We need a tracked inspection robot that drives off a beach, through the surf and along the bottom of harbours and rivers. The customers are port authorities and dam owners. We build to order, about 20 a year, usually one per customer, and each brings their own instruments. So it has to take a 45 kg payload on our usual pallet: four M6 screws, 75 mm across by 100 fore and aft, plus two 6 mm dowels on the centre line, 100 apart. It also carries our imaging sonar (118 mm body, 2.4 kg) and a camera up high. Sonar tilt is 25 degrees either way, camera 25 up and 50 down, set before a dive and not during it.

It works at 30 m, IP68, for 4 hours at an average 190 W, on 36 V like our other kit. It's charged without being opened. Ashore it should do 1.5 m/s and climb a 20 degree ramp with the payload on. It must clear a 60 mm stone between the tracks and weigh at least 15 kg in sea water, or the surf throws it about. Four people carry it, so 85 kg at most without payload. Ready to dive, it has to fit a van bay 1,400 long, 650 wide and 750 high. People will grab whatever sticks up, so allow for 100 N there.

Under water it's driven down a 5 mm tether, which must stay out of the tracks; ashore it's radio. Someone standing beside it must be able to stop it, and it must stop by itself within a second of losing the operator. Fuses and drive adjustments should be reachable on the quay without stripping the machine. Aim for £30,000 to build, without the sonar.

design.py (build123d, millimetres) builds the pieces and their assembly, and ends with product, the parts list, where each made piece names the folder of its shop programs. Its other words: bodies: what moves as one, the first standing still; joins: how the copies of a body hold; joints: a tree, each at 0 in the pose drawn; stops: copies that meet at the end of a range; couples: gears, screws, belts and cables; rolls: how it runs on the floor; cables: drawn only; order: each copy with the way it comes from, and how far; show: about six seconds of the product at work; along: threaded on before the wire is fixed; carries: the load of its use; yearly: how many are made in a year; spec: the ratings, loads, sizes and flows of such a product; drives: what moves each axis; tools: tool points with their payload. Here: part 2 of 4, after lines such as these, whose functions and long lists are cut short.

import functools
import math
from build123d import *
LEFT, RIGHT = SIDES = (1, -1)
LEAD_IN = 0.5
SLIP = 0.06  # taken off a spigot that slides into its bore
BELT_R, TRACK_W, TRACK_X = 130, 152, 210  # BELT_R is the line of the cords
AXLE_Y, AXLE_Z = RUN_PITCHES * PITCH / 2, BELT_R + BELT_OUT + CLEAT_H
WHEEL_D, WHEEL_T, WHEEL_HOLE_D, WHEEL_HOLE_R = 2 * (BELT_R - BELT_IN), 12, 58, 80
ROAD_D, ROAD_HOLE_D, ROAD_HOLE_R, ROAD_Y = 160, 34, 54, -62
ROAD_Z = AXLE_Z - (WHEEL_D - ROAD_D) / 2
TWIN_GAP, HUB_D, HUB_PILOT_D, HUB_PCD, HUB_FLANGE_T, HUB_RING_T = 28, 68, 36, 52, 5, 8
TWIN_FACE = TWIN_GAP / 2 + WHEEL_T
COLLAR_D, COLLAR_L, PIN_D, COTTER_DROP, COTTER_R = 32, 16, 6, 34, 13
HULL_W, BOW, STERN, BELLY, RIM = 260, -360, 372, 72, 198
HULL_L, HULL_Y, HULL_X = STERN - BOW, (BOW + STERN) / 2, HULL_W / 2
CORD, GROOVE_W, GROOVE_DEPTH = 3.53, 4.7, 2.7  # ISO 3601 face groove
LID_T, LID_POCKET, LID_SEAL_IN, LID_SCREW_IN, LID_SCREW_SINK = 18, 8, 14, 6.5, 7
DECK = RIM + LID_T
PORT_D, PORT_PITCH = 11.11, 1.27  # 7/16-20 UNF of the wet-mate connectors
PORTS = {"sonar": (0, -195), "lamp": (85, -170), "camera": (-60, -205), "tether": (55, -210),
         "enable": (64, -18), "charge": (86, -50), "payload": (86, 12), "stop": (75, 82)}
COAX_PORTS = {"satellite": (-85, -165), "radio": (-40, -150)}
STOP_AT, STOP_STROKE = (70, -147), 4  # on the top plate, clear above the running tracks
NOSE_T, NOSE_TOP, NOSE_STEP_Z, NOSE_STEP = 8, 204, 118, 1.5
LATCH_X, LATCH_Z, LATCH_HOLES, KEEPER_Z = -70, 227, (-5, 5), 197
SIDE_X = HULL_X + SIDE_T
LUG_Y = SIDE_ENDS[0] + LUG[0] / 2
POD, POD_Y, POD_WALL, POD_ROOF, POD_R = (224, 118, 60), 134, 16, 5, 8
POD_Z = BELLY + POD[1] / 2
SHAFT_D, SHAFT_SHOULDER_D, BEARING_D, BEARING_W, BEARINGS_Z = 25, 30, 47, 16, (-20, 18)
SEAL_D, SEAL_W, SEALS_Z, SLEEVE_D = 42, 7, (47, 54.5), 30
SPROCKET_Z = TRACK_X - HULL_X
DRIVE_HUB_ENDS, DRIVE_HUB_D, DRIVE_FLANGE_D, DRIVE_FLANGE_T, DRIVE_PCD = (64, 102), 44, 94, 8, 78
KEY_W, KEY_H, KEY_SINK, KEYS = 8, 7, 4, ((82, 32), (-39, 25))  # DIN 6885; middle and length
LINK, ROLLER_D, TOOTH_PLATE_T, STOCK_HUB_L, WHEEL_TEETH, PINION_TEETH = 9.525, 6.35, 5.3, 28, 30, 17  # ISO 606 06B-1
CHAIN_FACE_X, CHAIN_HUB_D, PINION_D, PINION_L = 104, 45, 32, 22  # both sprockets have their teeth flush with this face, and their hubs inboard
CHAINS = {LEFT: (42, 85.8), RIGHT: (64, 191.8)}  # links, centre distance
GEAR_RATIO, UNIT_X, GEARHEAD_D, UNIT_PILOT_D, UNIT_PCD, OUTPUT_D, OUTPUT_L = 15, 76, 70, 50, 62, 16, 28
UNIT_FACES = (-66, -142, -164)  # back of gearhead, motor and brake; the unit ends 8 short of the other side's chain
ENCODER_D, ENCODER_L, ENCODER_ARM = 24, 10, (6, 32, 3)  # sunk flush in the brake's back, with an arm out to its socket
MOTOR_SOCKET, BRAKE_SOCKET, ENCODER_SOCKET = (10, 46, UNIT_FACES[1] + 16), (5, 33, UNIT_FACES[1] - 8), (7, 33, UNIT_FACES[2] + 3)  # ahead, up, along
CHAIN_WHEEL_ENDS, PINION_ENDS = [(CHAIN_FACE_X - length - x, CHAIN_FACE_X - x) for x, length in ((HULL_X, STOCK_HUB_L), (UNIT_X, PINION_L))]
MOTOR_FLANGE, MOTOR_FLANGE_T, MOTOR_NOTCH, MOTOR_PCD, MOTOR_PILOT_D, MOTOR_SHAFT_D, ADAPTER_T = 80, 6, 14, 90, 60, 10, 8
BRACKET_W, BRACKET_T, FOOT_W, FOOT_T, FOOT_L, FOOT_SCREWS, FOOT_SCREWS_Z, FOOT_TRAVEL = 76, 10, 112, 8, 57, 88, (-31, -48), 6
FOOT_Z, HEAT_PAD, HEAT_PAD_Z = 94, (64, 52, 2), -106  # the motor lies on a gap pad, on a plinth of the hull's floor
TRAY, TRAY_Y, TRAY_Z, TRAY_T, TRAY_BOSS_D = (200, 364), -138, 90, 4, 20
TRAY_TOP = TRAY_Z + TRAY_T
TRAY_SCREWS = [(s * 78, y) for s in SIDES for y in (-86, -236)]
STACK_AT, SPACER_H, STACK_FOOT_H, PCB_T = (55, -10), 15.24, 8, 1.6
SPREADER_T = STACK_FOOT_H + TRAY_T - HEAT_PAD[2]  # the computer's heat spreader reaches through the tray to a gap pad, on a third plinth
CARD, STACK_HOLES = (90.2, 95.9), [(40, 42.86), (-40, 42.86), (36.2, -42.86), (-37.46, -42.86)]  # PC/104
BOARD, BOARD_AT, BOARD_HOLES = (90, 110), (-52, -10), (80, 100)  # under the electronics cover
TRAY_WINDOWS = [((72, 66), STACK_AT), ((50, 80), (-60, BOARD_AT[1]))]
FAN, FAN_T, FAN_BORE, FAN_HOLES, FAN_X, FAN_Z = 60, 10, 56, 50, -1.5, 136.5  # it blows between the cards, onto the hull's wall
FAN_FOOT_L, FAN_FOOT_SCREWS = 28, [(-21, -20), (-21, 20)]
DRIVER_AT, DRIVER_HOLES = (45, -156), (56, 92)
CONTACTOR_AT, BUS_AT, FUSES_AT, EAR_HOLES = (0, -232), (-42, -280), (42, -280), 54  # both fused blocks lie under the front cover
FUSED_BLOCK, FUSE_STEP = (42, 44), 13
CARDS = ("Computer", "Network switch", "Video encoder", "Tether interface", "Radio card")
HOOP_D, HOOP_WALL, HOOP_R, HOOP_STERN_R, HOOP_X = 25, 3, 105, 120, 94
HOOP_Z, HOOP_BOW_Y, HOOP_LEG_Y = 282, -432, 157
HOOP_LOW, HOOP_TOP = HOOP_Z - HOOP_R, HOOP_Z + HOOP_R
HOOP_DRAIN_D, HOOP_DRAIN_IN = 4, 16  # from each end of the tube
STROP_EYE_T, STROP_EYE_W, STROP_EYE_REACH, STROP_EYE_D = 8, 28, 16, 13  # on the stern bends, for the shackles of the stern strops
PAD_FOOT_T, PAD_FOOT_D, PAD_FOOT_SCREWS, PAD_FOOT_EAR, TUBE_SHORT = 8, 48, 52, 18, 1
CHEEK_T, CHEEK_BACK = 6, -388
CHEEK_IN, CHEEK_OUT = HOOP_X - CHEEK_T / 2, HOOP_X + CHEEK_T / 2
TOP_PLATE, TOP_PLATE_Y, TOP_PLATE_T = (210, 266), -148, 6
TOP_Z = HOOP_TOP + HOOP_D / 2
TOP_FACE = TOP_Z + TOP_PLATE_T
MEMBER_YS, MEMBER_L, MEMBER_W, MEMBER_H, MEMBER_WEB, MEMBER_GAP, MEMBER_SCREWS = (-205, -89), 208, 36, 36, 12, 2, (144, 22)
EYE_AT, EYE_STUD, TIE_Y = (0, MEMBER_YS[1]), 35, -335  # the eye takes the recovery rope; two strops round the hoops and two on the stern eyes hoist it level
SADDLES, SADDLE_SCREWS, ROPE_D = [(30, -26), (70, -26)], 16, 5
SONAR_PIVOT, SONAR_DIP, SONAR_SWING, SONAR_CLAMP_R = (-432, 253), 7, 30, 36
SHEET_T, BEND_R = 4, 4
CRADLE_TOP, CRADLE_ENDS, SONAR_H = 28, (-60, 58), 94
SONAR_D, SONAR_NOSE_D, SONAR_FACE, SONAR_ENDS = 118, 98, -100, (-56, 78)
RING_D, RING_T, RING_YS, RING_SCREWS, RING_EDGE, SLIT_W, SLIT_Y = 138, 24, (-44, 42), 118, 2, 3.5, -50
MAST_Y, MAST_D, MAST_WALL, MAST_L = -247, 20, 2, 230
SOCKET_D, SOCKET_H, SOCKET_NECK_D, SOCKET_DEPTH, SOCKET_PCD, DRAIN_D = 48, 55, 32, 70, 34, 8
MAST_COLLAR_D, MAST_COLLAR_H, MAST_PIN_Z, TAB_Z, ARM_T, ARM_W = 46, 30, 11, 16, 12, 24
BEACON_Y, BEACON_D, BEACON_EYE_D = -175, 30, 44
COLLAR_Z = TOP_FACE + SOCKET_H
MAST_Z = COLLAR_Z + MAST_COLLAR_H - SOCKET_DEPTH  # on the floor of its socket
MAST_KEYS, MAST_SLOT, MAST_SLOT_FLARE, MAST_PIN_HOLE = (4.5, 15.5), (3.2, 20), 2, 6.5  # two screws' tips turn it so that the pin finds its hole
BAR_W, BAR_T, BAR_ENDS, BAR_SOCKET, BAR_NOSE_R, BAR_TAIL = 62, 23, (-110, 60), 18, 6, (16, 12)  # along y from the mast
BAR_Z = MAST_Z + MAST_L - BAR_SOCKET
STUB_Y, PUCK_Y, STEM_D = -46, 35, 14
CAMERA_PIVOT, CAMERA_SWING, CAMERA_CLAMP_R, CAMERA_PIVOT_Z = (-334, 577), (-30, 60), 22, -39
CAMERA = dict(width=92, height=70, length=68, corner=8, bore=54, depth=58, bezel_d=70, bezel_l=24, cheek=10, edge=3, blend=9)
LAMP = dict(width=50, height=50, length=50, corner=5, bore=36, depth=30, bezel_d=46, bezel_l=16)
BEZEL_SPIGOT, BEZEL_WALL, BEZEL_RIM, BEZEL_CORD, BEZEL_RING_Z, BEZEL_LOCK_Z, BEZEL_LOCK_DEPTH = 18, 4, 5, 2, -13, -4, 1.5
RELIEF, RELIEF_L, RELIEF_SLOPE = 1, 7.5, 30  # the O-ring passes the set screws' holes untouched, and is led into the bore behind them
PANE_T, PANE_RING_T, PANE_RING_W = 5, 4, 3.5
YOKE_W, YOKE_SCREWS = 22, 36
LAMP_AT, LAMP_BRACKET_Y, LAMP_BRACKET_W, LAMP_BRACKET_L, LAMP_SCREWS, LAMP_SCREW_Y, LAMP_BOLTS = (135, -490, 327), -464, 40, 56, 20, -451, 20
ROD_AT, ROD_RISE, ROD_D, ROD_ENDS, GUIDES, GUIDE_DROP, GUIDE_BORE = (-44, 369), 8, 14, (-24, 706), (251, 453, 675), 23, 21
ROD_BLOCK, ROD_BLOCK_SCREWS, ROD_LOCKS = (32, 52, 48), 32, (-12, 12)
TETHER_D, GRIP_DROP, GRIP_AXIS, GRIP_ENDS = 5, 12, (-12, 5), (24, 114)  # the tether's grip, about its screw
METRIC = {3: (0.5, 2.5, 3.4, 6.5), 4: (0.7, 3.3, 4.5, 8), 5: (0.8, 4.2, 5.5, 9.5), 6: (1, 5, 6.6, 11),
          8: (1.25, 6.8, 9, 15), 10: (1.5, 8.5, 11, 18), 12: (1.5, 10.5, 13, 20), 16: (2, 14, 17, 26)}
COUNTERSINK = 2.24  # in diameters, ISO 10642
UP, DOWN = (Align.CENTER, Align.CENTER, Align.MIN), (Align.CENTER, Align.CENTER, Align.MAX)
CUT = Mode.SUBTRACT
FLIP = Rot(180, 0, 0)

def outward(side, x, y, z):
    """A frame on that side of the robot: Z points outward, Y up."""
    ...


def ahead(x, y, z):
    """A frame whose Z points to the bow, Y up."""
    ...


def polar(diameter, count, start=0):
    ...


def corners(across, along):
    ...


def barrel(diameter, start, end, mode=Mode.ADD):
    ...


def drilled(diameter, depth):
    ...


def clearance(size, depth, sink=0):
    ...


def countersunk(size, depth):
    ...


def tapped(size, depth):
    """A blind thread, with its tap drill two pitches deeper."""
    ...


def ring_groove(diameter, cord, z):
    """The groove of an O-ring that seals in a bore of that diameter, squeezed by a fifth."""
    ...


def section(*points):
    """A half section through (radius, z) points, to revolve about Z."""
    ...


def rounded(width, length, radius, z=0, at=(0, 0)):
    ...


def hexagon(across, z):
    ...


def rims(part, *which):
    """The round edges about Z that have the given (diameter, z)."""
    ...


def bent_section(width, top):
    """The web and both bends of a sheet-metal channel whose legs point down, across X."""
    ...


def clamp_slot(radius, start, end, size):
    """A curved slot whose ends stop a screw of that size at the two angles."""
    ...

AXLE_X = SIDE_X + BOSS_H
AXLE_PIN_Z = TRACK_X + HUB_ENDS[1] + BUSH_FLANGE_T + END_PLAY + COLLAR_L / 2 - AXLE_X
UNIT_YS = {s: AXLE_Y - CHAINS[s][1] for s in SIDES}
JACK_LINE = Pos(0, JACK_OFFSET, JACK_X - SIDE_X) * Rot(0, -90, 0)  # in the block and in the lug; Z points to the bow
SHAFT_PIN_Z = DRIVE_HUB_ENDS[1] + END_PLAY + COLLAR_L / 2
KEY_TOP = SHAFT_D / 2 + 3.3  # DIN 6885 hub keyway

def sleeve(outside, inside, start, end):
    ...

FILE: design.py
def make_drive_hub():
    pilot, bore, back = DRIVE_HUB_D - 0.2, SHAFT_D, SPROCKET_Z + WHEEL_T / 2
    with BuildPart() as hub:
        barrel(pilot, *DRIVE_HUB_ENDS)
        barrel(DRIVE_FLANGE_D, back, back + DRIVE_FLANGE_T)
        barrel(bore, *DRIVE_HUB_ENDS, CUT)
        chamfer(rims(hub, (DRIVE_FLANGE_D, back + DRIVE_FLANGE_T), *[(d, z) for d in (pilot, bore) for z in DRIVE_HUB_ENDS]), LEAD_IN)
        with Locations((KEY_TOP / 2, 0, DRIVE_HUB_ENDS[0])):
            Box(KEY_TOP, KEY_W, DRIVE_HUB_ENDS[1] - DRIVE_HUB_ENDS[0], align=UP, mode=CUT)
        with Locations((0, 0, back + DRIVE_FLANGE_T)), Locations(polar(DRIVE_PCD, 6)):
            countersunk(6, DRIVE_FLANGE_T)
    return hub.part


def plain_ring(outside, inside, width):
    with BuildPart() as ring:
        barrel(outside, 0, width)
        barrel(inside, 0, width, CUT)
    return ring.part


def make_shaft_seal():
    """A pressure lip seal, open toward the water; the room between the two is packed with grease."""
    outside, lip = SEAL_D / 2 + 0.1, SLEEVE_D / 2 - 0.2
    with BuildPart() as seal:
        revolve(section((lip + 1, 0), (outside, 0), (outside, SEAL_W), (outside - 1.5, SEAL_W), (outside - 1.5, 1.5),
                        (lip + 2.5, 1.5), (lip + 2, SEAL_W - 1), (lip, SEAL_W - 1), (lip, SEAL_W - 2.5)), Axis.Z)
    return seal.part


def o_ring(bore, cord):
    with BuildPart() as ring:
        Torus((bore + cord) / 2, cord / 2)
    return ring.part


# ---------------------------------------------------------------- chain stage and drive unit
def pitch_radius(teeth):
    return teeth * LINK / (2 * math.pi)


def chain_rollers(side):
    """The rollers' middles about the chain wheel, from its top toward the pinion at -X."""
    links, apart = CHAINS[side]
    big, small = pitch_radius(WHEEL_TEETH), pitch_radius(PINION_TEETH)
    lean = math.degrees(math.asin((big - small) / apart))
    with BuildLine() as loop:
        first = CenterArc((0, 0), big, 90, lean)
        pinion = CenterArc((-apart, 0), small, 90 + lean, 180 - 2 * lean)
        last = CenterArc((0, 0), big, 270 - lean, 180 + lean)
        upper, lower = Line(first @ 1, pinion @ 0), Line(pinion @ 1, last @ 0)
    legs, spots = [first, upper, pinion, lower, last], []
    for k in range(links):
        run = k * sum(leg.length for leg in legs) / links
        for leg in legs:
            if run <= leg.length:
                spots.append(leg @ (run / leg.length))
                break
            run -= leg.length
    return spots


def pinion_phase(side):
    front = min(chain_rollers(side), key=lambda spot: spot.X)
    return math.degrees(math.atan2(front.Y, side * (front.X + CHAINS[side][1])))


def make_chain(side):
    spots = chain_rollers(side)
    with BuildPart() as chain:
        for height, start in ((2.9, 0), (4.2, 1)):
            with BuildSketch(Plane.XY.offset(height)):
                for a, b in list(zip(spots, spots[1:] + spots[:1]))[start::2]:
                    SlotCenterPoint((a + b) / 2, b, 8.2 - 0.4 * start)
            mirror(extrude(amount=1.3), Plane.XY)
        with Locations(spots):
            Cylinder(ROLLER_D / 2, 7)
    return chain.part


def chain_sprocket(teeth, hub_d, ends, bore, key_w, key_top, lock):
    """A stock sprocket, with its hub on one side."""
    seat = ROLLER_D / 2 + 0.02
    with BuildPart() as sprocket:
        with BuildSketch(Plane.XY.offset(ends[1])):
            Circle(pitch_radius(teeth) + 3)
            with PolarLocations(pitch_radius(teeth), teeth):
                Circle(seat, mode=CUT)
                Polygon((-1.3, -2.9), (4, -5.3), (4, 5.3), (-1.3, 2.9), align=None, mode=CUT)
        extrude(amount=-TOOTH_PLATE_T)
        barrel(hub_d, *ends)
        barrel(bore, *ends, CUT)
        with Locations((key_top / 2, 0, ends[0])):
            Box(key_top, key_w, ends[1] - ends[0], align=UP, mode=CUT)
        with Locations(lock):
            barrel(5, -1, hub_d / 2, CUT)
    return sprocket.part


CHAIN_WHEEL_LOCK = Pos(SHAFT_D / 2 + KEY_H - KEY_SINK, 0, KEYS[1][0]) * Rot(0, 90, 0)  # on the key
PINION_LOCK = Rot(0, 0, 90) * Pos(OUTPUT_D / 2, 0, sum(PINION_ENDS) / 2) * Rot(0, 90, 0)


def make_chain_wheel():
    return chain_sprocket(WHEEL_TEETH, CHAIN_HUB_D, CHAIN_WHEEL_ENDS, SHAFT_D, KEY_W, KEY_TOP, CHAIN_WHEEL_LOCK)


def make_pinion():
    return chain_sprocket(PINION_TEETH, PINION_D, PINION_ENDS, OUTPUT_D + 0.02, 5, OUTPUT_D / 2 + 2.3, PINION_LOCK)


def make_gearhead():
    back = UNIT_FACES[0]
    with BuildPart() as case:
        barrel(GEARHEAD_D, back, 0)
        barrel(UNIT_PILOT_D - SLIP, 0, PINION_ENDS[0] - 0.5)
        extrude(rounded(MOTOR_FLANGE, MOTOR_FLANGE, 6, back), ADAPTER_T)
        barrel(52, back + 6, -26, CUT)
        barrel(25.06, -26, PINION_ENDS[0], CUT)
        barrel(MOTOR_PILOT_D, back, back + 2.5, CUT)
        barrel(20.06, back, back + 6, CUT)
        with Locations(polar(UNIT_PCD, 4, 45)):
            drilled(5, 12)
        with Locations((0, 0, back + ADAPTER_T)), Locations(polar(MOTOR_PCD, 4, 45)):
            drilled(5, ADAPTER_T)
    return case.part


def make_gearhead_output():
    with BuildPart() as carrier:
        barrel(51, -54, -26.1)
        barrel(25, -26.1, PINION_ENDS[0])
        barrel(OUTPUT_D, PINION_ENDS[0], PINION_ENDS[0] + OUTPUT_L)
        barrel(20.6, -54, -40, CUT)
        with Locations((OUTPUT_D / 2 - 0.5, 0, PINION_ENDS[0] + OUTPUT_L / 2)):
            Box(5, 5, 25)
    return carrier.part


def motor_shaft(play, start):
    """The section of a round shaft with one flat."""
    with BuildSketch(Plane.XY.offset(start)) as sketch:
        Circle(MOTOR_SHAFT_D / 2 + play)
        with Locations((MOTOR_SHAFT_D - 1 + play, 0)):
            Rectangle(MOTOR_SHAFT_D, MOTOR_SHAFT_D, mode=CUT)
    return sketch.sketch


def make_gearhead_input():
    start = UNIT_FACES[0] + 3
    with BuildPart() as sun:
        barrel(20, start, -40.2)
        extrude(motor_shaft(0.02, start), 18.5, mode=CUT)
    return sun.part


def make_motor_stator():
    front, back = UNIT_FACES[:2]
    with BuildPart() as stator:
        with BuildSketch(Plane.XY.offset(back)):
            RectangleRounded(MOTOR_FLANGE, MOTOR_FLANGE, 6)
            with Locations(corners(MOTOR_FLANGE, MOTOR_FLANGE)):
                RectangleRounded(2 * MOTOR_NOTCH, 2 * MOTOR_NOTCH, 5, mode=CUT)
        extrude(amount=front - back)
        extrude(rounded(MOTOR_FLANGE, MOTOR_FLANGE, 6, front), -MOTOR_FLANGE_T)
        barrel(MOTOR_PILOT_D - SLIP, front, front + 2)
        barrel(45, back + 10, front - 10, CUT)
        barrel(MOTOR_SHAFT_D + 0.06, back, front + 2, CUT)
        with Locations((0, 0, front)), Locations(polar(MOTOR_PCD, 4, 45)):
            clearance(5, MOTOR_FLANGE_T)
        with Locations((0, MOTOR_SOCKET[1] - 1, MOTOR_SOCKET[2])):
            Box(2 * MOTOR_SOCKET[0], 12, 16)  # socket for the phases, Hall sensors and thermistor
    return stator.part


def make_heat_pad():
    with BuildPart() as pad:
        extrude(rounded(*HEAT_PAD[:2], 3), HEAT_PAD[2] + 0.5)
    return pad.part


def make_motor_rotor():
    nose = UNIT_FACES[0] + 3
    with BuildPart() as rotor:
        barrel(MOTOR_SHAFT_D, UNIT_FACES[2] + 4, nose)
        extrude(motor_shaft(0, nose), 18)
        barrel(44, UNIT_FACES[1] + 10.2, UNIT_FACES[0] - 10.2)
        barrel(44, UNIT_FACES[1] - 8, UNIT_FACES[1] - 4)  # brake disc
        barrel(18, UNIT_FACES[2] + 5, UNIT_FACES[2] + 6)  # code disc
    return rotor.part


def encoder_case():
    with BuildPart() as case:
        with Locations((0, 0, UNIT_FACES[2])):
            barrel(ENCODER_D, 0, ENCODER_L)
            Box(*ENCODER_ARM, align=(Align.CENTER, Align.MIN, Align.MIN))
    return case.part


def make_brake():
    with BuildPart() as brake:
        barrel(60, UNIT_FACES[2], UNIT_FACES[1])
        barrel(46, UNIT_FACES[1] - 8.3, UNIT_FACES[1] - 3.7, CUT)
        barrel(MOTOR_SHAFT_D + 1, UNIT_FACES[2], UNIT_FACES[1], CUT)
        add(encoder_case(), mode=CUT)
        with Locations((0, BRAKE_SOCKET[1] - 1, BRAKE_SOCKET[2])):
            Box(2 * BRAKE_SOCKET[0], 8, 8)
    return brake.part


def make_encoder():
    back = UNIT_FACES[2]
    with BuildPart() as encoder:
        add(encoder_case())
        barrel(ENCODER_D - 4, back + 3, back + ENCODER_L - 2, CUT)
        barrel(MOTOR_SHAFT_D + 1, back + 3, back + ENCODER_L, CUT)
        with Locations((0, *ENCODER_SOCKET[1:])):
            Box(2 * ENCODER_SOCKET[0], 6, 6)
    return encoder.part


def make_motor_bracket():
    drop = AXLE_Z - FOOT_Z
    with BuildPart() as bracket:
        with BuildSketch():
            Circle(BRACKET_W / 2)
            Rectangle(BRACKET_W, drop, align=(Align.CENTER, Align.MAX))
            with Locations((0, FOOT_T / 2 - drop)):
                Rectangle(FOOT_W, FOOT_T)
            fillet([v for v in vertices() if abs(abs(v.X) - BRACKET_W / 2) < 0.1 and v.Y < -1], 7)
            Circle(UNIT_PILOT_D / 2, mode=CUT)
        extrude(amount=BRACKET_T)
        chamfer(rims(bracket, (UNIT_PILOT_D, 0)), LEAD_IN)
        with Locations((0, FOOT_T / 2 - drop, 0)):
            Box(FOOT_W, FOOT_T, FOOT_L, align=DOWN)
        with Locations((0, 0, BRACKET_T)), Locations(polar(UNIT_PCD, 4, 45)):
            clearance(5, BRACKET_T)
        with BuildSketch(Plane.XZ.offset(drop)):
            with Locations([(s * FOOT_SCREWS / 2, z) for s in SIDES for z in FOOT_SCREWS_Z]):
                SlotCenterToCenter(FOOT_TRAVEL, METRIC[8][2])  # chain tension
        extrude(amount=-FOOT_T, mode=CUT)
    return bracket.part


# ---------------------------------------------------------------- electronics
def around(at, spots):
    return [(at[0] + x, at[1] + y) for x, y in spots]


EARS = [(s * EAR_HOLES / 2, 0) for s in SIDES]
DRIVER_SCREWS = [spot for s in SIDES for spot in around((s * DRIVER_AT[0], DRIVER_AT[1]), corners(*DRIVER_HOLES))]
SWITCHGEAR_SCREWS = [spot for at in (CONTACTOR_AT, BUS_AT, FUSES_AT) for spot in around(at, EARS)]
FAN_FOOT_BOLTS = around((FAN_X, STACK_AT[1]), FAN_FOOT_SCREWS)
MODULE_SCREWS = DRIVER_SCREWS + SWITCHGEAR_SCREWS + FAN_FOOT_BOLTS
STACK_POSTS, BOARD_POSTS = around(STACK_AT, STACK_HOLES), around(BOARD_AT, corners(*BOARD_HOLES))


def make_tray():
    with BuildPart() as tray:
        extrude(rounded(*TRAY, 5, at=(0, TRAY_Y)), TRAY_T)
        for size, at in TRAY_WINDOWS:
            extrude(rounded(*size, 8, at=at), TRAY_T, mode=CUT)
        with Locations((0, 0, TRAY_T)):
            for spots, diameter in ((TRAY_SCREWS, METRIC[5][2]), (MODULE_SCREWS, 4), (STACK_POSTS + BOARD_POSTS, 3)):
                with Locations(spots):
                    drilled(diameter, TRAY_T)
    return tray.part


def make_power_board():
    with BuildPart() as board:
        extrude(rounded(*BOARD, 3), PCB_T)
        with Locations((0, 0, PCB_T)), Locations(corners(*BOARD_HOLES)):
            drilled(3.2, PCB_T)
    return board.part


def make_spacer(height):
    with BuildPart() as spacer:
        extrude(hexagon(5.5, 0), height)
        barrel(3, -5, 0)
        barrel(3, height - 6, height, CUT)
    return spacer.part


def make_card(*chips):
    """A PC/104 card with its bus header, an edge plug and the chips (x, y, width, length, height)."""
    with BuildPart() as card:
        extrude(rounded(*CARD, 1), PCB_T)
        with Locations((0, 0, PCB_T)):
            with Locations(STACK_HOLES):
                drilled(3.2, PCB_T)
            for x, y, *size in ((0, 36.5, 81, 5, SPACER_H - 0.5), (-6, 41.5, 51, 5, SPACER_H - 0.5), (0, -43, 50, 10, 9), *chips):
                with Locations((x, y)):
                    Box(*size, align=UP)
    return card.part


def make_computer():
    """Its processor lies on the underside, on a heat spreader."""
    with BuildPart() as computer:
        add(make_card((5, 5, 30, 20, 2), (-30, 0, 10, 30, 2)))
        extrude(rounded(*HEAT_PAD[:2], 3), -SPREADER_T)
    return computer.part


def make_fan_bracket():
    """An angle; the fan lies on its web at z = 0, and X points down to its foot."""
    drop = FAN_Z - TRAY_TOP
    with BuildPart() as bracket:
        extrude(bent_section(2 * drop, 0), FAN / 2, both=True)
        split(bisect_by=Plane.YZ.offset(-FAN / 2))
        with Locations((drop - SHEET_T / 2, 0, -FAN_FOOT_L)):
            Box(SHEET_T, FAN, FAN_FOOT_L - BEND_R - SHEET_T, align=UP)
        drilled(FAN - 2 * SHEET_T, SHEET_T)
        with Locations(corners(FAN_HOLES, FAN_HOLES)):
            drilled(4, SHEET_T)  # M4
        with Locations([outward(LEFT, drop, y, z) for z, y in FAN_FOOT_SCREWS]):
            clearance(4, SHEET_T)
    return bracket.part


def make_fan():
    with BuildPart() as fan:
        extrude(rounded(FAN, FAN, 4), FAN_T)
        barrel(FAN_BORE, 0, FAN_T, CUT)
        barrel(FAN_BORE / 2, 1, FAN_T)
        with Locations((0, 0, FAN_T)):
            Box(FAN, 3, 2, align=DOWN)
            Box(3, FAN, 2, align=DOWN)
            with Locations(corners(FAN_HOLES, FAN_HOLES)):
                clearance(4, FAN_T, 4)
    return fan.part


def make_motor_controller():
    with BuildPart() as driver:
        extrude(rounded(68, 104, 4), 4)
        extrude(rounded(66, 80, 3, 4), 20)
        with Locations((0, -30, 24), (0, 30, 24)):
            Box(50, 12, 10, align=UP)  # supply and command plugs; motor, Hall and encoder plugs
        with Locations((0, 0, 4)), Locations(corners(*DRIVER_HOLES)):
            clearance(4, 4)
    return driver.part


def eared_base():
    with BuildPart() as base:
        extrude(rounded(EAR_HOLES + 12, 20, 8), 4)
        with Locations((0, 0, 4)), Locations(EARS):
            clearance(4, 4)
    return base.part


def make_contactor():
    with BuildPart() as contactor:
        add(eared_base())
        barrel(40, 0, 44)
        with Locations((-10, 0), (10, 0)):
            barrel(8, 44, 52)
    return contactor.part


def make_bus_block():
    with BuildPart() as block:
        add(eared_base())
        extrude(rounded(*FUSED_BLOCK, 3), 30)
        with Locations((0, 0, 30)):
            Box(3, FUSED_BLOCK[1], 6, align=UP)
    return block.part


def make_fuse_block():
    with BuildPart() as block:
        add(eared_base())
        extrude(rounded(*FUSED_BLOCK, 3), 24)
        with Locations([(FUSE_STEP * way, -11, 24) for way in (-1, 0, 1)]):
            Box(5, 19, 7, align=UP)  # blade fuses
    return block.part


def make_leak_probe():
    with BuildPart() as probe:
        extrude(rounded(24, 10, 2), 5)
    return probe.part


def make_desiccant():
    with BuildPart() as bag:
        extrude(rounded(60, 36, 6), 10)
        fillet(bag.edges().group_by(Axis.Z)[-1], 4)
    return bag.part


PLUG_TOP, BLIND_PLUG_TOP, SOCKET_THREAD, COAX_THREAD = 56, 46, 15.5, 8
PLUG_D, TETHER_PLUG_D, COAX_PLUG_D = 21, 18, 12  # the tether's passes the rod's guides, the antennas' the top bar


def port_fitting():
    with BuildPart() as fitting:
        extrude(hexagon(19, 0), 7)
        barrel(PORT_D, -10, 0)
    return fitting.part


def make_bulkhead_socket(thread=SOCKET_THREAD):
    with BuildPart() as socket:
        add(port_fitting())
        barrel(thread, 7, 20)
    return socket.part


def make_plug(top=PLUG_TOP, diameter=PLUG_D, thread=SOCKET_THREAD):
    sleeve, body, tail = diameter / 2, thread / 2 - 0.25, min(4.5, thread / 2 - 1)
    with BuildPart() as plug:
        revolve(section((thread / 2, 9), (sleeve, 9), (sleeve, 32), (body, 34), (body, top - 10), (tail, top), (0, top), (0, 20), (thread / 2, 20)), Axis.Z)
    return plug.part


STOP_BASE_H, STOP_STEM_D, STOP_HEAD = 14, 16, (19, 29)


def make_stop_base():
    """The sea stands on both ends of the stem, so depth doesn't press it; its magnet works reed contacts that are potted in the fitting."""
    with BuildPart() as base:
        add(port_fitting())
        barrel(44, 7, STOP_BASE_H)
        chamfer(rims(base, (44, STOP_BASE_H)), 3)
        barrel(STOP_STEM_D + 0.1, 5, STOP_BASE_H, CUT)
        with Locations([Rot(0, 0, 90 * k) * Pos(0, 0, 7) * Rot(0, 90, 0) for k in range(4)]):
            barrel(3, 0, 22, CUT)  # flood holes
    return base.part


def make_stop_button():
    with BuildPart() as button:
        barrel(STOP_STEM_D, 5 + STOP_STROKE, STOP_HEAD[0])
        barrel(40, *STOP_HEAD)
        fillet(rims(button, (40, STOP_HEAD[1])), 7)
    return button.part


def make_vent_plug():
    with BuildPart() as vent:
        add(port_fitting())
        barrel(16, 7, 16)
        chamfer(rims(vent, (16, 16)), 2)
    return vent.part


def make_depth_sensor():
    with BuildPart() as gauge:
        add(port_fitting())
        barrel(16, 7, 11)
        barrel(4, 8, 11, CUT)
    return gauge.part


# ---------------------------------------------------------------- hoops and top frame
HOOP_START = (BOW - NOSE_T - TUBE_SHORT, HOOP_LOW)
HOOP_END = (HOOP_LEG_Y, DECK + TUBE_SHORT)


def make_hoop():
    """X is the robot's y, Y its z."""
    with BuildPart() as hoop:
        with BuildLine():
            Line(HOOP_START, (HOOP_BOW_Y, HOOP_LOW))
            CenterArc((HOOP_BOW_Y, HOOP_Z), HOOP_R, 270, -180)
            Line((HOOP_BOW_Y, HOOP_TOP), (HOOP_LEG_Y - HOOP_STERN_R, HOOP_TOP))
            CenterArc((HOOP_LEG_Y - HOOP_STERN_R, HOOP_TOP - HOOP_STERN_R), HOOP_STERN_R, 90, -90)
            Line((HOOP_LEG_Y, HOOP_TOP - HOOP_STERN_R), HOOP_END)
        with BuildSketch(Plane((*HOOP_START, 0), z_dir=(-1, 0, 0))):
            Circle(HOOP_D / 2)
            Circle(HOOP_D / 2 - HOOP_WALL, mode=CUT)
        sweep()
        with Locations(Pos(HOOP_START[0] - HOOP_DRAIN_IN, HOOP_LOW) * Rot(90, 0, 0), Pos(HOOP_LEG_Y, HOOP_END[1] + HOOP_DRAIN_IN) * Rot(0, 90, 0)):
            barrel(HOOP_DRAIN_D, 0, HOOP_D, CUT)
    return hoop.part


def make_strop_eye():
    """About the middle of the hoop's stern bend; X points out through the middle of its arc."""
    root = HOOP_STERN_R + HOOP_D / 2
    with BuildPart() as eye:
        with BuildSketch():
            with Locations((root, 0)):
                SlotCenterToCenter(2 * STROP_EYE_REACH, STROP_EYE_W)
            Circle(root, mode=CUT)
            with Locations((root + STROP_EYE_REACH, 0)):
                Circle(STROP_EYE_D / 2, mode=CUT)
        extrude(amount=STROP_EYE_T)
    return eye.part


def make_hoop_foot():
    half, ear, boss = PAD_FOOT_SCREWS / 2, PAD_FOOT_EAR / 2, PAD_FOOT_D / 2
    lean = math.acos((boss - ear) / half)
    flank = [(half + ear * math.cos(lean), ear * math.sin(lean)), (boss * math.cos(lean), boss * math.sin(lean))]
    upper = flank + [(-x, y) for x, y in flank[::-1]]
    with BuildPart() as foot:
        with BuildSketch():
            Polygon(*upper, *[(x, -y) for x, y in upper[::-1]], align=None)
            Circle(boss)
            Circle(HOOP_D / 2 + 0.15, mode=CUT)
            with Locations((-half, 0), (half, 0)):
                Circle(ear)
                Circle(METRIC[6][2] / 2, mode=CUT)
        extrude(amount=PAD_FOOT_T)
    return foot.part


LAMP_BRACKET_BOLTS = [(LAMP_BRACKET_Y + s * LAMP_BOLTS / 2, LAMP_AT[2]) for s in SIDES]


def make_cheek_plate():
    """Fills the hoop's bow, about the middle of that bend."""
    radius = HOOP_R - HOOP_D / 2
    with BuildPart() as cheek:
        with BuildSketch():
            Circle(radius)
            Rectangle(radius, 2 * radius, align=(Align.MIN, Align.CENTER))
            with Locations((CHEEK_BACK - HOOP_BOW_Y, 0)):
                Rectangle(2 * radius, 3 * radius, align=(Align.MIN, Align.CENTER), mode=CUT)
            with Locations((-HOOP_BOW_Y, -HOOP_Z)):
                with Locations(SONAR_PIVOT):
                    Circle(4.2, mode=CUT)
                    add(clamp_slot(SONAR_CLAMP_R, 180 - SONAR_SWING, 180 + SONAR_SWING, 6), mode=CUT)
                with Locations(LAMP_BRACKET_BOLTS):
                    Circle(2.5, mode=CUT)  # M5
        extrude(amount=CHEEK_T)
    return cheek.part


MEMBER_BOLTS = [spot for y in MEMBER_YS for spot in around((0, y), corners(*MEMBER_SCREWS))]
SADDLE_HOLES = [(s * SADDLE_SCREWS / 2, 0) for s in SIDES]
SADDLE_BOLTS = [spot for at in SADDLES for spot in around(at, SADDLE_HOLES)]
ROD_BOLTS = [(0, ROD_AT[0] + s * ROD_BLOCK_SCREWS / 2) for s in SIDES]


def make_top_plate():
    with BuildPart() as plate:
        extrude(rounded(*TOP_PLATE, 8, at=(0, TOP_PLATE_Y)), TOP_PLATE_T)
        with Locations((0, 0, TOP_PLATE_T)):
            with Locations(MEMBER_BOLTS + ROD_BOLTS):
                clearance(5, TOP_PLATE_T)
            with Locations((0, MAST_Y)):
                drilled(DRAIN_D, TOP_PLATE_T)
                with Locations(polar(SOCKET_PCD, 4, 45)):
                    clearance(6, TOP_PLATE_T)
            with Locations(EYE_AT):
                clearance(10, TOP_PLATE_T)
            with Locations(STOP_AT):
                drilled(PORT_D, TOP_PLATE_T)
            with Locations(SADDLE_BOLTS):
                drilled(4, TOP_PLATE_T)  # M4
    return plate.part


def make_rope_saddle():
    with BuildPart() as saddle:
        extrude(rounded(SADDLE_SCREWS + 10, 9, 3), 1)
        with BuildSketch(Plane.XZ):
            SlotCenterToCenter(ROPE_D + 1, ROPE_D + 2.5, rotation=90)
            Rectangle(2 * ROPE_D, 2 * ROPE_D, align=(Align.CENTER, Align.MAX), mode=CUT)
        extrude(amount=4.5, both=True)
        with BuildSketch(Plane.XZ):
            SlotCenterToCenter(ROPE_D + 1, ROPE_D + 0.5, rotation=90)
        extrude(amount=4.5, both=True, mode=CUT)
        with Locations((0, 0, 1)), Locations(SADDLE_HOLES):
            clearance(4, 1)
    return saddle.part


def make_cross_member():
    """The lower jaw of the clamp that holds the top plate on the hoops; Y is up from the tubes' axes."""
    top = HOOP_D / 2 - MEMBER_GAP
    with BuildPart() as member:
        with BuildSketch():
            with Locations((0, top)):
                Rectangle(MEMBER_L, MEMBER_H, align=(Align.CENTER, Align.MAX))
            with Locations((0, top - MEMBER_H)):
                RectangleRounded(MEMBER_SCREWS[0] - 26, 2 * (MEMBER_H - MEMBER_WEB), 12, mode=CUT)
            with Locations([(s * HOOP_X, HOOP_D) for s in SIDES]):
                SlotCenterToCenter(2 * HOOP_D, HOOP_D, rotation=90, mode=CUT)
        extrude(amount=MEMBER_W / 2, both=True)
        with Locations([Pos(x, top, z) * Rot(-90, 0, 0) for x, z in corners(*MEMBER_SCREWS)]):
            tapped(5, 12)
        with Locations(Pos(0, top) * Rot(-90, 0, 0)):
            clearance(10, MEMBER_H)  # for the lifting eye
    return member.part


def make_lifting_eye():
    with BuildPart() as eye:
        barrel(10, -EYE_STUD, 0)
        Cone(13, 9, 12, align=UP)
        with Locations((0, 0, 45)):
            Torus(32.5, 5, rotation=(90, 0, 0))
    return eye.part


ROD_FRAME = Pos(0, *ROD_AT) * Rot(ROD_RISE - 90, 0, 0)  # Z along the rod, Y down


def make_rod_socket():
    """Hangs under the top plate, with its top at z = 0."""
    rod = Pos(0, -ROD_AT[0], -TOP_Z) * ROD_FRAME
    with BuildPart() as socket:
        extrude(rounded(*ROD_BLOCK[:2], 3), -ROD_BLOCK[2])
        with Locations([(0, s * ROD_BLOCK_SCREWS / 2) for s in SIDES]):
            tapped(5, 12)
        with Locations(outward(LEFT, ROD_BLOCK[0] / 2, 0, -GRIP_DROP)):
            tapped(6, 12)
        with Locations(rod):
            Cylinder(ROD_D / 2 + 0.05, 2 * ROD_BLOCK[1], mode=CUT)
            with Locations([Pos(0, 0, z) * Rot(0, 90, 0) for z in ROD_LOCKS]):
                barrel(5, 0, ROD_BLOCK[0], CUT)
    return socket.part


def make_tether_grip():  # a braided sleeve on an eye, laced shut round the tether, which takes the tether's pull off its plug
    start, end = GRIP_ENDS
    with BuildPart() as grip:
        with BuildSketch():
            SlotCenterPoint((start / 2 + 2, GRIP_AXIS[0] / 2), (0, 0), 12)
            Circle(METRIC[6][2] / 2, mode=CUT)
        extrude(amount=2)
        with Locations(Pos(0, *GRIP_AXIS) * Rot(0, 90, 0)):
            barrel(TETHER_D + 3.5, start, end)
            barrel(TETHER_D + 0.2, start, end, CUT)
            with Locations((-TETHER_D / 2, 0, start)):
                Box(TETHER_D, 1, end - start, align=UP, mode=CUT)
    return grip.part


def make_stern_rod():
    with BuildPart() as rod:
        barrel(ROD_D, *ROD_ENDS)
    return rod.part


def make_rod_guide():
    wire = 1.7
    ring = GUIDE_BORE / 2 + wire
    with BuildPart() as guide:
        barrel(ROD_D + 3, -16, 16)
        with Locations((0, GUIDE_DROP, 0)):
            Torus(ring, wire)
        with Locations((0, (GUIDE_DROP + ring) / 2, 0)):
            Torus((GUIDE_DROP + ring) / 2, 0.9)  # the brace, outside the ring
        with Locations(Rot(-90, 0, 0)):
            barrel(2, 0, GUIDE_DROP - ring)
        barrel(ROD_D + 0.1, -16, 16, CUT)
    return guide.part


# ---------------------------------------------------------------- sonar
RING_BOLTS = [(s * RING_SCREWS / 2, y) for y in RING_YS for s in SIDES]

def make_sonar_cradle():
    """About the pivot; its ears point down."""
    (front, back), root, ear = CRADLE_ENDS, CRADLE_TOP - BEND_R - SHEET_T, 14
    with BuildPart() as cradle:
        extrude(Pos(0, back) * bent_section(2 * CHEEK_IN, CRADLE_TOP), back - front, dir=(0, -1, 0))
        with BuildSketch(Plane.YZ.offset(CHEEK_IN - SHEET_T)) as leg:
            Polygon((front, root), (front, -ear), (ear, -ear), (back, root - 12), (back, root), align=None)
            fillet([v for v in leg.vertices() if v.Y < root - 1], 10)
            Circle(4.2, mode=CUT)
            with Locations((-SONAR_CLAMP_R, 0)):
                Circle(METRIC[6][2] / 2, mode=CUT)
        mirror(extrude(amount=SHEET_T), Plane.YZ)
        with Locations((0, 0, CRADLE_TOP)), Locations(RING_BOLTS):
            clearance(6, SHEET_T)
    return cradle.part


def make_sonar_ring():
    """A slit clamp about the sonar's axis: the screw that holds its slit side draws it shut."""
    base = CRADLE_TOP - SONAR_H
    with BuildPart() as ring:
        with BuildSketch():
            Circle(RING_D / 2)
            Rectangle(RING_D, -base, align=(Align.CENTER, Align.MAX))
            with Locations((0, base)):
                Rectangle(RING_D, RING_D, align=(Align.CENTER, Align.MAX), mode=CUT)
        extrude(amount=RING_T / 2, both=True)
        chamfer(ring.edges().group_by(Axis.Z)[-1], RING_EDGE)
        Cylinder(SONAR_D / 2, RING_T, mode=CUT)
        with Locations((RING_D / 2, SLIT_Y)):
            Box(RING_D, SLIT_W, RING_T, mode=CUT)
        with Locations([Pos(s * RING_SCREWS / 2, base) * Rot(90, 0, 0) for s in SIDES]):
            tapped(6, 34)
            clearance(6, SLIT_Y - base)
    return ring.part


def make_sonar():
    """Z points forward from the pivot."""
    front, back, face = -SONAR_ENDS[0], -SONAR_ENDS[1], -SONAR_FACE
    with BuildPart() as sonar:
        revolve(section((0, back), (SONAR_D / 2, back), (SONAR_D / 2, front), (SONAR_NOSE_D / 2 + 3, front),
                        (SONAR_NOSE_D / 2 - 3, face), (0, face)), Axis.Z)
        fillet(rims(sonar, (SONAR_NOSE_D - 6, face), (SONAR_D, back)), 6)
        with Locations(Pos(0, 0, back) * FLIP):
            drilled(PORT_D, 12)
    return sonar.part


# ---------------------------------------------------------------- mast, camera, lamp and beacon
MAST_KEY_FRAMES = [outward(LEFT, SOCKET_D / 2, 0, MAST_Z - TOP_FACE + z) for z in MAST_KEYS]


def make_mast_socket():
    top, neck, bore = SOCKET_H + MAST_COLLAR_H, SOCKET_NECK_D - 0.1, MAST_D + 0.2
    with BuildPart() as socket:
        barrel(SOCKET_D, 0, SOCKET_H)
        barrel(neck, SOCKET_H, top)
        barrel(bore, top - SOCKET_DEPTH, top, CUT)
        barrel(DRAIN_D, 0, top, CUT)
        chamfer(rims(socket, (neck, top), (bore, top), (SOCKET_D, SOCKET_H)), LEAD_IN)
        with Locations(FLIP), Locations(polar(SOCKET_PCD, 4, 45)):
            tapped(6, 12)
        with Locations((0, 0, SOCKET_H + MAST_PIN_Z)):
            Cylinder(MAST_PIN_HOLE / 2, SOCKET_D, rotation=(0, 90, 0), mode=CUT)
        with Locations(MAST_KEY_FRAMES):
            drilled(3, SOCKET_D / 2)  # M3
    return socket.part


def make_mast_collar():
    reach, under = BEACON_Y - MAST_Y, MAST_COLLAR_H - ARM_T
    with BuildPart() as collar:
        with BuildSketch(Plane.XY.offset(under)) as arm:
            Circle(MAST_COLLAR_D / 2)
            Rectangle(ARM_W, reach, align=(Align.CENTER, Align.MIN))
            with Locations((0, reach)):
                Circle(BEACON_EYE_D / 2)
            fillet([v for v in arm.vertices() if abs(abs(v.X) - ARM_W / 2) < 0.1], 8)
            with Locations((0, reach)):
                Circle(BEACON_D / 2 + 0.1, mode=CUT)
        extrude(amount=ARM_T)
        barrel(MAST_COLLAR_D, 0, under)
        barrel(SOCKET_NECK_D, 0, MAST_COLLAR_H, CUT)
        with Locations(outward(LEFT, MAST_COLLAR_D / 2, 0, MAST_PIN_Z)):
            drilled(PIN_D + 0.2, MAST_COLLAR_D / 2)
            drilled(PIN_D, MAST_COLLAR_D)  # M6 in the far wall
        with Locations(ahead(0, -MAST_COLLAR_D / 2, TAB_Z), ahead(0, reach + BEACON_EYE_D / 2, under + ARM_T / 2) * FLIP):
            drilled(4, 10)
    return collar.part


def make_mast():
    with BuildPart() as mast:
        add(plain_ring(MAST_D, MAST_D - 2 * MAST_WALL, MAST_L))
        with Locations((0, 0, COLLAR_Z + MAST_PIN_Z - MAST_Z)):
            Cylinder(MAST_PIN_HOLE / 2, MAST_D, rotation=(0, 90, 0), mode=CUT)
        with BuildSketch(Plane.YZ):
            SlotCenterToCenter(2 * MAST_SLOT[1] - MAST_SLOT[0], MAST_SLOT[0], rotation=90)
            RegularPolygon(MAST_SLOT[0] / 2 + MAST_SLOT_FLARE, 4)
        extrude(amount=MAST_D, mode=CUT)
    return mast.part


def make_mast_pin():
    with BuildPart() as pin:
        barrel(PIN_D, -MAST_COLLAR_D - 4, 0)
        chamfer(rims(pin, (PIN_D, -MAST_COLLAR_D - 4)), 2)
        barrel(PIN_D + 4, 0, 6)
        barrel(9, 6, 26)
        with Locations((0, 0, 22)):
            Cylinder(3.5, 40, rotation=(0, 90, 0))
        barrel(6, 26, 32)
    return pin.part


def make_lanyard_tab():
    with BuildPart() as tab:
        extrude(rounded(30, 10, 4.5, at=(-10, 0)), 1)
        with Locations((0, 0, 1), (-20, 0, 1)):
            clearance(4, 1)
    return tab.part


YOKE_BOLTS = [(s * YOKE_SCREWS / 2, CAMERA_PIVOT[0] - MAST_Y) for s in SIDES]
BAR_LOCKS = ((RIGHT, 0, BAR_SOCKET / 2, MAST_D), (LEFT, STUB_Y, BAR_T - 8, STEM_D), (LEFT, PUCK_Y, BAR_T - 8, STEM_D))  # side, y, z, what it bears on


def make_top_bar():
    front, back = BAR_ENDS
    with BuildPart() as bar:
        with BuildSketch(Plane.YZ) as side_view:
            Polygon((front, 0), (back - BAR_TAIL[0], 0), (back, BAR_TAIL[1]), (back, BAR_T), (front, BAR_T), align=None)
            fillet(side_view.vertices().group_by(Axis.X)[0], BAR_NOSE_R)
        extrude(amount=BAR_W / 2, both=True)
        barrel(MAST_D + 0.2, 0, BAR_SOCKET, CUT)
        with Locations((0, STUB_Y, BAR_T), (0, PUCK_Y, BAR_T)):
            drilled(STEM_D + 0.2, BAR_T)
        with Locations([Pos(x, y) * FLIP for x, y in YOKE_BOLTS]):
            tapped(5, 11)
        for side, y, z, _ in BAR_LOCKS:
            with Locations(outward(side, BAR_W / 2, y, z)):
                drilled(5, BAR_W / 2)
                clearance(5, 11)
    return bar.part


def make_stub_antenna():
    with BuildPart() as stub:
        barrel(24, 0, 25)
        fillet(rims(stub, (24, 25)), 8)
        barrel(STEM_D, -BAR_T, 0)
    return stub.part


PUCK_TAIL, PUCK_TAIL_R = -BAR_T - 26, 3.5


def make_satellite_antenna():
    stem = STEM_D / 2
    with BuildPart() as puck:
        revolve(section((0, PUCK_TAIL), (PUCK_TAIL_R, PUCK_TAIL), (PUCK_TAIL_R, -BAR_T), (stem, -BAR_T), (stem, 0), (24, 0), (24, 15), (0, 15)), Axis.Z)
        fillet(rims(puck, (48, 15)), 2)
    return puck.part


def make_antenna_boot():
    with BuildPart() as boot:
        revolve(section((PUCK_TAIL_R, PUCK_TAIL), (5.5, PUCK_TAIL), (5.5, -BAR_T - 10), (13, -BAR_T), (PUCK_TAIL_R, -BAR_T)), Axis.Z)
        fillet(rims(boot, (11, -BAR_T - 10)), 10)
    return boot.part


def make_camera_yoke():
    """About the camera's pivot."""
    top, width = BAR_Z - CAMERA_PIVOT[1], CAMERA["width"] + 2 * SHEET_T
    root, half, reach = top - BEND_R - SHEET_T, YOKE_W / 2, CAMERA_CLAMP_R + 9
    with BuildPart() as yoke:
        extrude(Pos(0, half) * bent_section(width, top), YOKE_W, dir=(0, -1, 0))
        with BuildSketch(Plane.YZ.offset(width / 2 - SHEET_T)) as leg:
            Polygon((-half, root), (-half, 10), (-half - 10, -16), (-half - 4, -reach), (half + 4, -reach), (reach - 2, -10),
                    (half, 14), (half, root), align=None)
            fillet([v for v in leg.vertices() if v.Y < root - 1], 6)
            Circle(2.65, mode=CUT)
            add(clamp_slot(CAMERA_CLAMP_R, 270 + CAMERA_SWING[0], 270 + CAMERA_SWING[1], 5), mode=CUT)
        mirror(extrude(amount=SHEET_T), Plane.YZ)
        with Locations([(x, 0, top) for x, _ in YOKE_BOLTS]):
            clearance(5, SHEET_T)
    return yoke.part


def bezel_locks(size):
    return [Pos(0, s * size["height"] / 2, BEZEL_LOCK_Z) * Rot(-90 * s, 0, 0) for s in SIDES]


def optic_housing(size, port, outline):
    """A pressure cup that opens forward at z = 0, with a threaded port in its back."""
    with BuildPart() as cup:
        extrude(outline, -size["length"])
        drilled(size["bore"], size["depth"])
        drilled(size["bore"] + 2 * RELIEF, RELIEF_L)
        with Locations((0, 0, -RELIEF_L)):
            Cone(size["bore"] / 2, size["bore"] / 2 + RELIEF, RELIEF / math.tan(math.radians(RELIEF_SLOPE)), align=DOWN, mode=CUT)
        chamfer(rims(cup, (size["bore"] + 2 * RELIEF, 0)), LEAD_IN)
        drilled(port, size["length"])
        with Locations(bezel_locks(size)):
            drilled(4, size["height"] / 2)
    return cup.part


CAMERA_BOLTS = [outward(s, CAMERA["width"] / 2, 0, -drop) for s in SIDES for drop in (0, CAMERA_CLAMP_R)]  # about the pivot
CAMERA_FRONT = ahead(0, CAMERA_PIVOT_Z, 0)
LAMP_BOLT_FRAMES = [Pos(x * LAMP_SCREWS / 2, s * LAMP["height"] / 2, LAMP_AT[1] - LAMP_SCREW_Y) * Rot(-90 * s, 0, 0) for s in SIDES for x in SIDES]


def make_camera_housing():
    """A half-round top, blended into a square base with two flat cheeks for the yoke."""
    radius = CAMERA["height"] / 2
    with BuildSketch() as outline:
        Circle(radius)
        split(bisect_by=Plane.XZ, keep=Keep.BOTTOM)
        with Locations((0, -radius)):
            Rectangle(CAMERA["width"], radius + CAMERA["cheek"], align=(Align.CENTER, Align.MIN))
        fillet([v for v in outline.vertices() if abs(v.X) < radius], CAMERA["blend"])
        fillet([v for v in outline.vertices() if v.Y > 0 and abs(v.X) > CAMERA["width"] / 2 - 1], CAMERA["edge"])
        fillet(outline.vertices().group_by(Axis.Y)[0], CAMERA["corner"])
    with BuildPart() as housing:
        add(optic_housing(CAMERA, 12, outline.sketch))  # M12 x 1.5 for the gland
        with Locations([CAMERA_FRONT.inverse() * at for at in CAMERA_BOLTS]):
            tapped(5, 9.5)
    return housing.part


def make_lamp_housing():
    with BuildSketch() as outline:
        Rectangle(LAMP["width"], LAMP["height"])
        chamfer(outline.vertices(), LAMP["corner"])
    with BuildPart() as housing:
        add(optic_housing(LAMP, PORT_D, outline.sketch))
        with Locations(LAMP_BOLT_FRAMES):
            tapped(4, 10.5)
    return housing.part


def pane_seat(size):
    return size["bezel_d"] - 2 * BEZEL_RIM, size["bezel_l"] - PANE_T - PANE_RING_T


def bezel(size):
    spigot, (seat_d, seat_z) = size["bore"] - SLIP, pane_seat(size)
    root = size["bore"] / 2 - BEZEL_LOCK_DEPTH
    with BuildPart() as ring:
        barrel(spigot, -BEZEL_SPIGOT, 0)
        barrel(size["bezel_d"], 0, size["bezel_l"])
        barrel(size["bore"] - 2 * BEZEL_WALL, -BEZEL_SPIGOT, seat_z, CUT)
        barrel(seat_d, seat_z, size["bezel_l"], CUT)
        chamfer(rims(ring, (spigot, -BEZEL_SPIGOT), (seat_d, size["bezel_l"])), LEAD_IN)
        chamfer(rims(ring, (size["bezel_d"], size["bezel_l"])), 2)
        ring_groove(size["bore"], BEZEL_CORD, BEZEL_RING_Z)
        revolve(section(*[(r, BEZEL_LOCK_Z + z) for r, z in ((root, -2.1), (root + 2, -2.1), (root + 2, 2.1), (root, 2.1))]), Axis.Z, mode=CUT)
    return ring.part


def make_camera_bezel():
    return bezel(CAMERA)


def make_lamp_bezel():
    return bezel(LAMP)


def pane(size):
    with BuildPart() as disc:
        barrel(pane_seat(size)[0] - 0.4, 0, PANE_T)
    return disc.part


def make_camera_window():
    return pane(CAMERA)


def make_lamp_window():
    return pane(LAMP)


def pane_ring(size):
    seat_d = pane_seat(size)[0]
    bore = seat_d - 2 * PANE_RING_W
    with BuildPart() as ring:
        add(sleeve(seat_d - SLIP, bore, 0, PANE_RING_T))
        chamfer(rims(ring, (bore, PANE_RING_T)), LEAD_IN)  # the edge that a finger meets as it wipes the pane
    return ring.part


def make_camera_window_ring():
    return pane_ring(CAMERA)


def make_lamp_window_ring():
    return pane_ring(LAMP)


def optic_core(size):
    """What lies between the cup's floor and the window."""
    with BuildPart() as core:
        barrel(size["bore"] - 0.4, -size["depth"], -BEZEL_SPIGOT - 0.2)
        barrel(size["bore"] - 2 * BEZEL_WALL - 0.6, -BEZEL_SPIGOT - 0.2, pane_seat(size)[1] - 5)
    return core.part


def make_camera_module():
    face = pane_seat(CAMERA)[1] - 5
    with BuildPart() as module:
        add(optic_core(CAMERA))
        barrel(17, face, face + 4.5)
        barrel(10, face + 2.5, face + 4.5, CUT)
        with PolarLocations(17, 8):
            barrel(5, face, face + 4)
    return module.part


def make_lamp_module():
    face = pane_seat(LAMP)[1] - 5
    with BuildPart() as module:
        add(optic_core(LAMP))
        with Locations((0, 0, face - 8)):
            Cone(4, 12, 8, align=UP, mode=CUT)
            Sphere(3)
    return module.part


def make_lamp_bracket():
    """Its web lies on the cheek plate at z = 0; the legs point down, X is the robot's z."""
    width, root, half = LAMP["height"] + 2 * SHEET_T, -BEND_R - SHEET_T, LAMP_BRACKET_W / 2
    with BuildPart() as bracket:
        extrude(Pos(0, half) * bent_section(width, 0), LAMP_BRACKET_W, dir=(0, -1, 0))
        with BuildSketch(Plane.YZ.offset(width / 2 - SHEET_T)) as leg:
            Polygon((-half, root), (-half, -20), (0, -LAMP_BRACKET_L), (half, -LAMP_BRACKET_L), (half, root), align=None)
            fillet([v for v in leg.vertices() if v.Y < root - 1], 5)
            with Locations([(LAMP_SCREW_Y - LAMP_BRACKET_Y, CHEEK_OUT - LAMP_AT[0] + s * LAMP_SCREWS / 2) for s in SIDES]):
                Circle(METRIC[4][2] / 2, mode=CUT)
        mirror(extrude(amount=SHEET_T), Plane.YZ)
        with Locations([(0, s * LAMP_BOLTS / 2) for s in SIDES]):
            clearance(5, SHEET_T)
    return bracket.part


def make_beacon():
    with BuildPart() as beacon:
        barrel(BEACON_D, -34, 0)
        barrel(56, 0, 5)
        barrel(50, 5, 12)
        barrel(42, 5, 50)
        barrel(12, 50, 56)
    return beacon.part


def make_beacon_lens():
    with BuildPart() as lens:
        barrel(56, 5, 61)
        barrel(60, 58, 61)
        barrel(18, 61, 64)
        barrel(50, 5, 58, CUT)
        chamfer(rims(lens, (60, 61), (18, 64)), 1)
    return lens.part


# ---------------------------------------------------------------- standard fasteners
ACROSS_FLATS = {3: 5.5, 4: 7, 5: 8, 6: 10, 8: 13, 10: 16}
HEX_KEY = {3: 2.5, 4: 3, 5: 4, 6: 5, 8: 6}


@functools.cache
def make_fastener(name):
    standard, size = name.split(" M")
    d, length = (*map(int, size.split("x")), 0)[:2]
    with BuildPart() as part:
        if length:
            barrel(d, -length, 0)
            chamfer(rims(part, (d, -length)), min(0.12 * d, 0.6))
        if standard == "ISO4762":
            head = {3: 5.5, 4: 7, 5: 8.5, 6: 10, 8: 13}[d]
            barrel(head, 0, d)
            chamfer(rims(part, (head, d)), 0.08 * d)
            extrude(hexagon(HEX_KEY[d], d), -0.55 * d, mode=CUT)
        elif standard == "ISO7380":
            head = {3: 5.7, 4: 7.6, 5: 9.5, 6: 10.5, 8: 14}[d]
            revolve(section((0, 0), (head / 2, 0), (head / 2, 0.08 * d), (0.45 * head, 0.22 * d), (0.22 * head, 0.55 * d), (0, 0.55 * d)), Axis.Z)
            extrude(hexagon(0.6 * d, 0.55 * d), -0.35 * d, mode=CUT)
        elif standard == "ISO10642":
            Cone(d / 2, COUNTERSINK * d / 2, (COUNTERSINK - 1) * d / 2, align=DOWN)
            extrude(hexagon(HEX_KEY[d - 1], 0), -0.5 * d, mode=CUT)
        elif standard == "ISO4026":
            extrude(hexagon(d / 2, 0), -0.55 * d, mode=CUT)
        elif standard == "ISO7089":
            add(plain_ring(2 * d, d + 0.5, MEMBER_GAP) if d == 10 else plain_ring(2 * d, d + 0.4, WASHER_T))
        else:
            nut, crown = {("ISO4035", 8): (4, 4), ("ISO7040", 6): (5.2, 7), ("ISO7040", 8): (6.8, 9.2), ("ISO7040", 10): (8.4, 11.4)}[standard, d]
            extrude(hexagon(ACROSS_FLATS[d], 0), nut)
            barrel(0.9 * ACROSS_FLATS[d], 0, crown)
            barrel(d, 0, crown, CUT)
    return part.part


def make_gland():
    with BuildPart() as gland:
        barrel(12, -8, 5.5)
        extrude(hexagon(15, 0), 3.5)
        revolve(section((0, 5.5), (8.35, 5.5), (8.35, 16), (6, 22), (0, 22)), Axis.Z)
        barrel(5, -8, 22, CUT)
    return gland.part


# Medium thread lock goes on the axles and on every screw without a lock nut, except those that open for service or have a bonding washer: these are greased.
# The anodes lie on bare pads of the hull. A serrated washer on a bare seat bonds each wet housing, plate and hoop to it, under the first of its screws.
# One countersink of the drive hatch stays bare for the same purpose. The jack's lock screw has a nylon tip.
FASTENERS = {
    "Lid screw": "ISO4762 M5x20", "Cover screw": "ISO4762 M4x16", "Hatch screw": "ISO10642 M4x12", "Front plate screw": "ISO7380 M6x16",
    "Latch screw": "ISO4762 M3x8", "Side plate screw": "ISO4762 M6x18",
    "Road block screw": "ISO4762 M6x25", "Road block washer": "ISO7089 M6", "Lug screw": "ISO4762 M6x35",
    "Jack screw": "ISO4762 M8x80", "Jack nut": "ISO4035 M8", "Jack lock screw": "ISO4026 M5x6",
    "Anode screw": "ISO4762 M6x16", "Housing screw": "ISO4762 M5x70", "Wheel screw": "ISO10642 M6x65",
    "Sprocket screw": "ISO10642 M6x30", "Cartridge screw": "ISO4762 M6x20", "Retainer screw": "ISO4762 M4x20",
    "Chain wheel set screw": "ISO4026 M5x6", "Gearhead screw": "ISO4762 M5x20", "Motor screw": "ISO4762 M5x12",
    "Pinion set screw": "ISO4026 M5x8", "Bracket screw": "ISO4762 M8x20", "Bracket washer": "ISO7089 M8",
    "Tray screw": "ISO4762 M5x12", "Module screw": "ISO4762 M4x8", "Board screw": "ISO4762 M3x6", "Fan screw": "ISO4762 M4x10",
    "Bow foot screw": "ISO4762 M6x25", "Deck foot screw": "ISO4762 M6x16", "Clamp screw": "ISO4762 M5x16",
    "Eye nut": "ISO7040 M10", "Eye washer": "ISO7089 M10", "Saddle screw": "ISO4762 M4x6",
    "Rod socket screw": "ISO4762 M5x16", "Rod set screw": "ISO4026 M5x8", "Grip screw": "ISO4762 M6x12",
    "Ring screw": "ISO4762 M6x35", "Sonar pivot screw": "ISO7380 M8x25", "Sonar pivot nut": "ISO7040 M8",
    "Sonar clamp screw": "ISO4762 M6x20", "Sonar clamp washer": "ISO7089 M6", "Sonar clamp nut": "ISO7040 M6",
    "Mast screw": "ISO4762 M6x16", "Mast key screw": "ISO7380 M3x16", "Tab screw": "ISO4762 M4x6", "Beacon set screw": "ISO4026 M4x6",
    "Bar set screw": "ISO4026 M5x8", "Antenna screw": "ISO4762 M5x25", "Yoke screw, thread lock": "ISO7380 M5x12",
    "Camera screw": "ISO4762 M5x12", "Bezel set screw": "ISO4026 M4x8",
    "Lamp bracket screw": "ISO7380 M5x10", "Lamp screw": "ISO4762 M4x12",
}
BONDING_WASHERS = {4: (7, 4.3, 0.5), 5: (9, 5.3, 0.6), 6: (10, 6.4, 0.7)}  # outside, bore, thickness
BONDED = {"Lid screw": (5, 1), "Cover screw": (4, 2), "Front plate screw": (6, 1), "Side plate screw": (6, 2), "Housing screw": (5, 2),
          "Cartridge screw": (6, 2), "Deck foot screw": (6, 2)}  # size, and how many pieces these screws hold

# ---------------------------------------------------------------- where the copies stand: the left side's first
WASHER_T, SPRING_WASHER_T = 1.6, 1.2


def lift(height):
    return Pos(0, 0, height)


def on(frames, *inner):
    return [frame * at for frame in frames for at in inner]


def flat(spots, z):
    return [Pos(x, y, z) for x, y in spots]


def flanks(x, spots):
    return [outward(s, x, y, z) for s in SIDES for y, z in spots]


def upright(x, y, z):
    """For a plate that is not mirrored: X is the robot's y, Y its z."""
    return outward(LEFT, x, y, z)


def fore_and_aft(x, y, z):
    """For a piece that has a front: X is the robot's y on both sides, so the right one lies upside down."""
    return [outward(s, x, y, z) * Rot(0, 0, 90 - 90 * s) for s in SIDES]


WHEEL_SPOTS = [(-AXLE_Y, AXLE_Z), (ROAD_Y, ROAD_Z)]
WHEELS, AXLES = flanks(TRACK_X, WHEEL_SPOTS), flanks(AXLE_X, WHEEL_SPOTS)
TWINS = (lift(-TWIN_FACE), lift(TWIN_GAP / 2))
CARTRIDGES = flanks(HULL_X, [(AXLE_Y, AXLE_Z)])
SHAFTS = on(CARTRIDGES, Rot(0, 0, 90))
COLLARS = on(AXLES, lift(AXLE_PIN_Z)) + on(CARTRIDGES, lift(SHAFT_PIN_Z))
CLEVIS_PINS = on(COLLARS, Pos(0, COLLAR_D / 2) * Rot(-90, 0, 0))
UNITS = [outward(s, UNIT_X, UNIT_YS[s], AXLE_Z) for s in SIDES]
PINIONS = [at * Rot(0, 0, pinion_phase(s)) for s, at in zip(SIDES, UNITS)]
PODS = flanks(HULL_X, [(POD_Y, POD_Z)])
TRACKS = [Pos(s * TRACK_X, 0, AXLE_Z) for s in SIDES]
LUGS = fore_and_aft(SIDE_X, LUG_Y, AXLE_Z)
JACKS = on(LUGS, JACK_LINE)
BOARD_Z = TRAY_TOP + SPACER_H
CARD_Z = [TRAY_TOP + STACK_FOOT_H + k * (SPACER_H + PCB_T) for k in range(len(CARDS))]
FAN_FRAME = Pos(FAN_X, STACK_AT[1], FAN_Z) * Rot(0, 90, 0)
SEAL_SEAT = GROOVE_DEPTH - CORD / 2 + 0.15
RECESS_Z = DECK - LID_POCKET
PORT_Z = {name: RECESS_Z if name in ("enable", "charge", "payload", "stop") else DECK for name in PORTS | COAX_PORTS}
CRADLE = Pos(0, *SONAR_PIVOT) * Rot(SONAR_DIP, 0, 0)
SONAR = CRADLE * ahead(0, 0, SONAR_H)
SONAR_CLAMPS = [CRADLE * outward(s, CHEEK_OUT, -SONAR_CLAMP_R, 0) for s in SIDES]
SONAR_PIVOTS = flanks(CHEEK_OUT, [SONAR_PIVOT])
YOKE = Pos(0, *CAMERA_PIVOT)
EYE, TORCH = YOKE * CAMERA_FRONT, ahead(*LAMP_AT)
BAR, MAST_COLLAR = Pos(0, MAST_Y, BAR_Z), Pos(0, MAST_Y, COLLAR_Z)
TAB = MAST_COLLAR * ahead(0, -MAST_COLLAR_D / 2, TAB_Z)
BEACON = Pos(0, BEACON_Y, COLLAR_Z + MAST_COLLAR_H)
LATCH = ahead(LATCH_X, BOW, LATCH_Z)
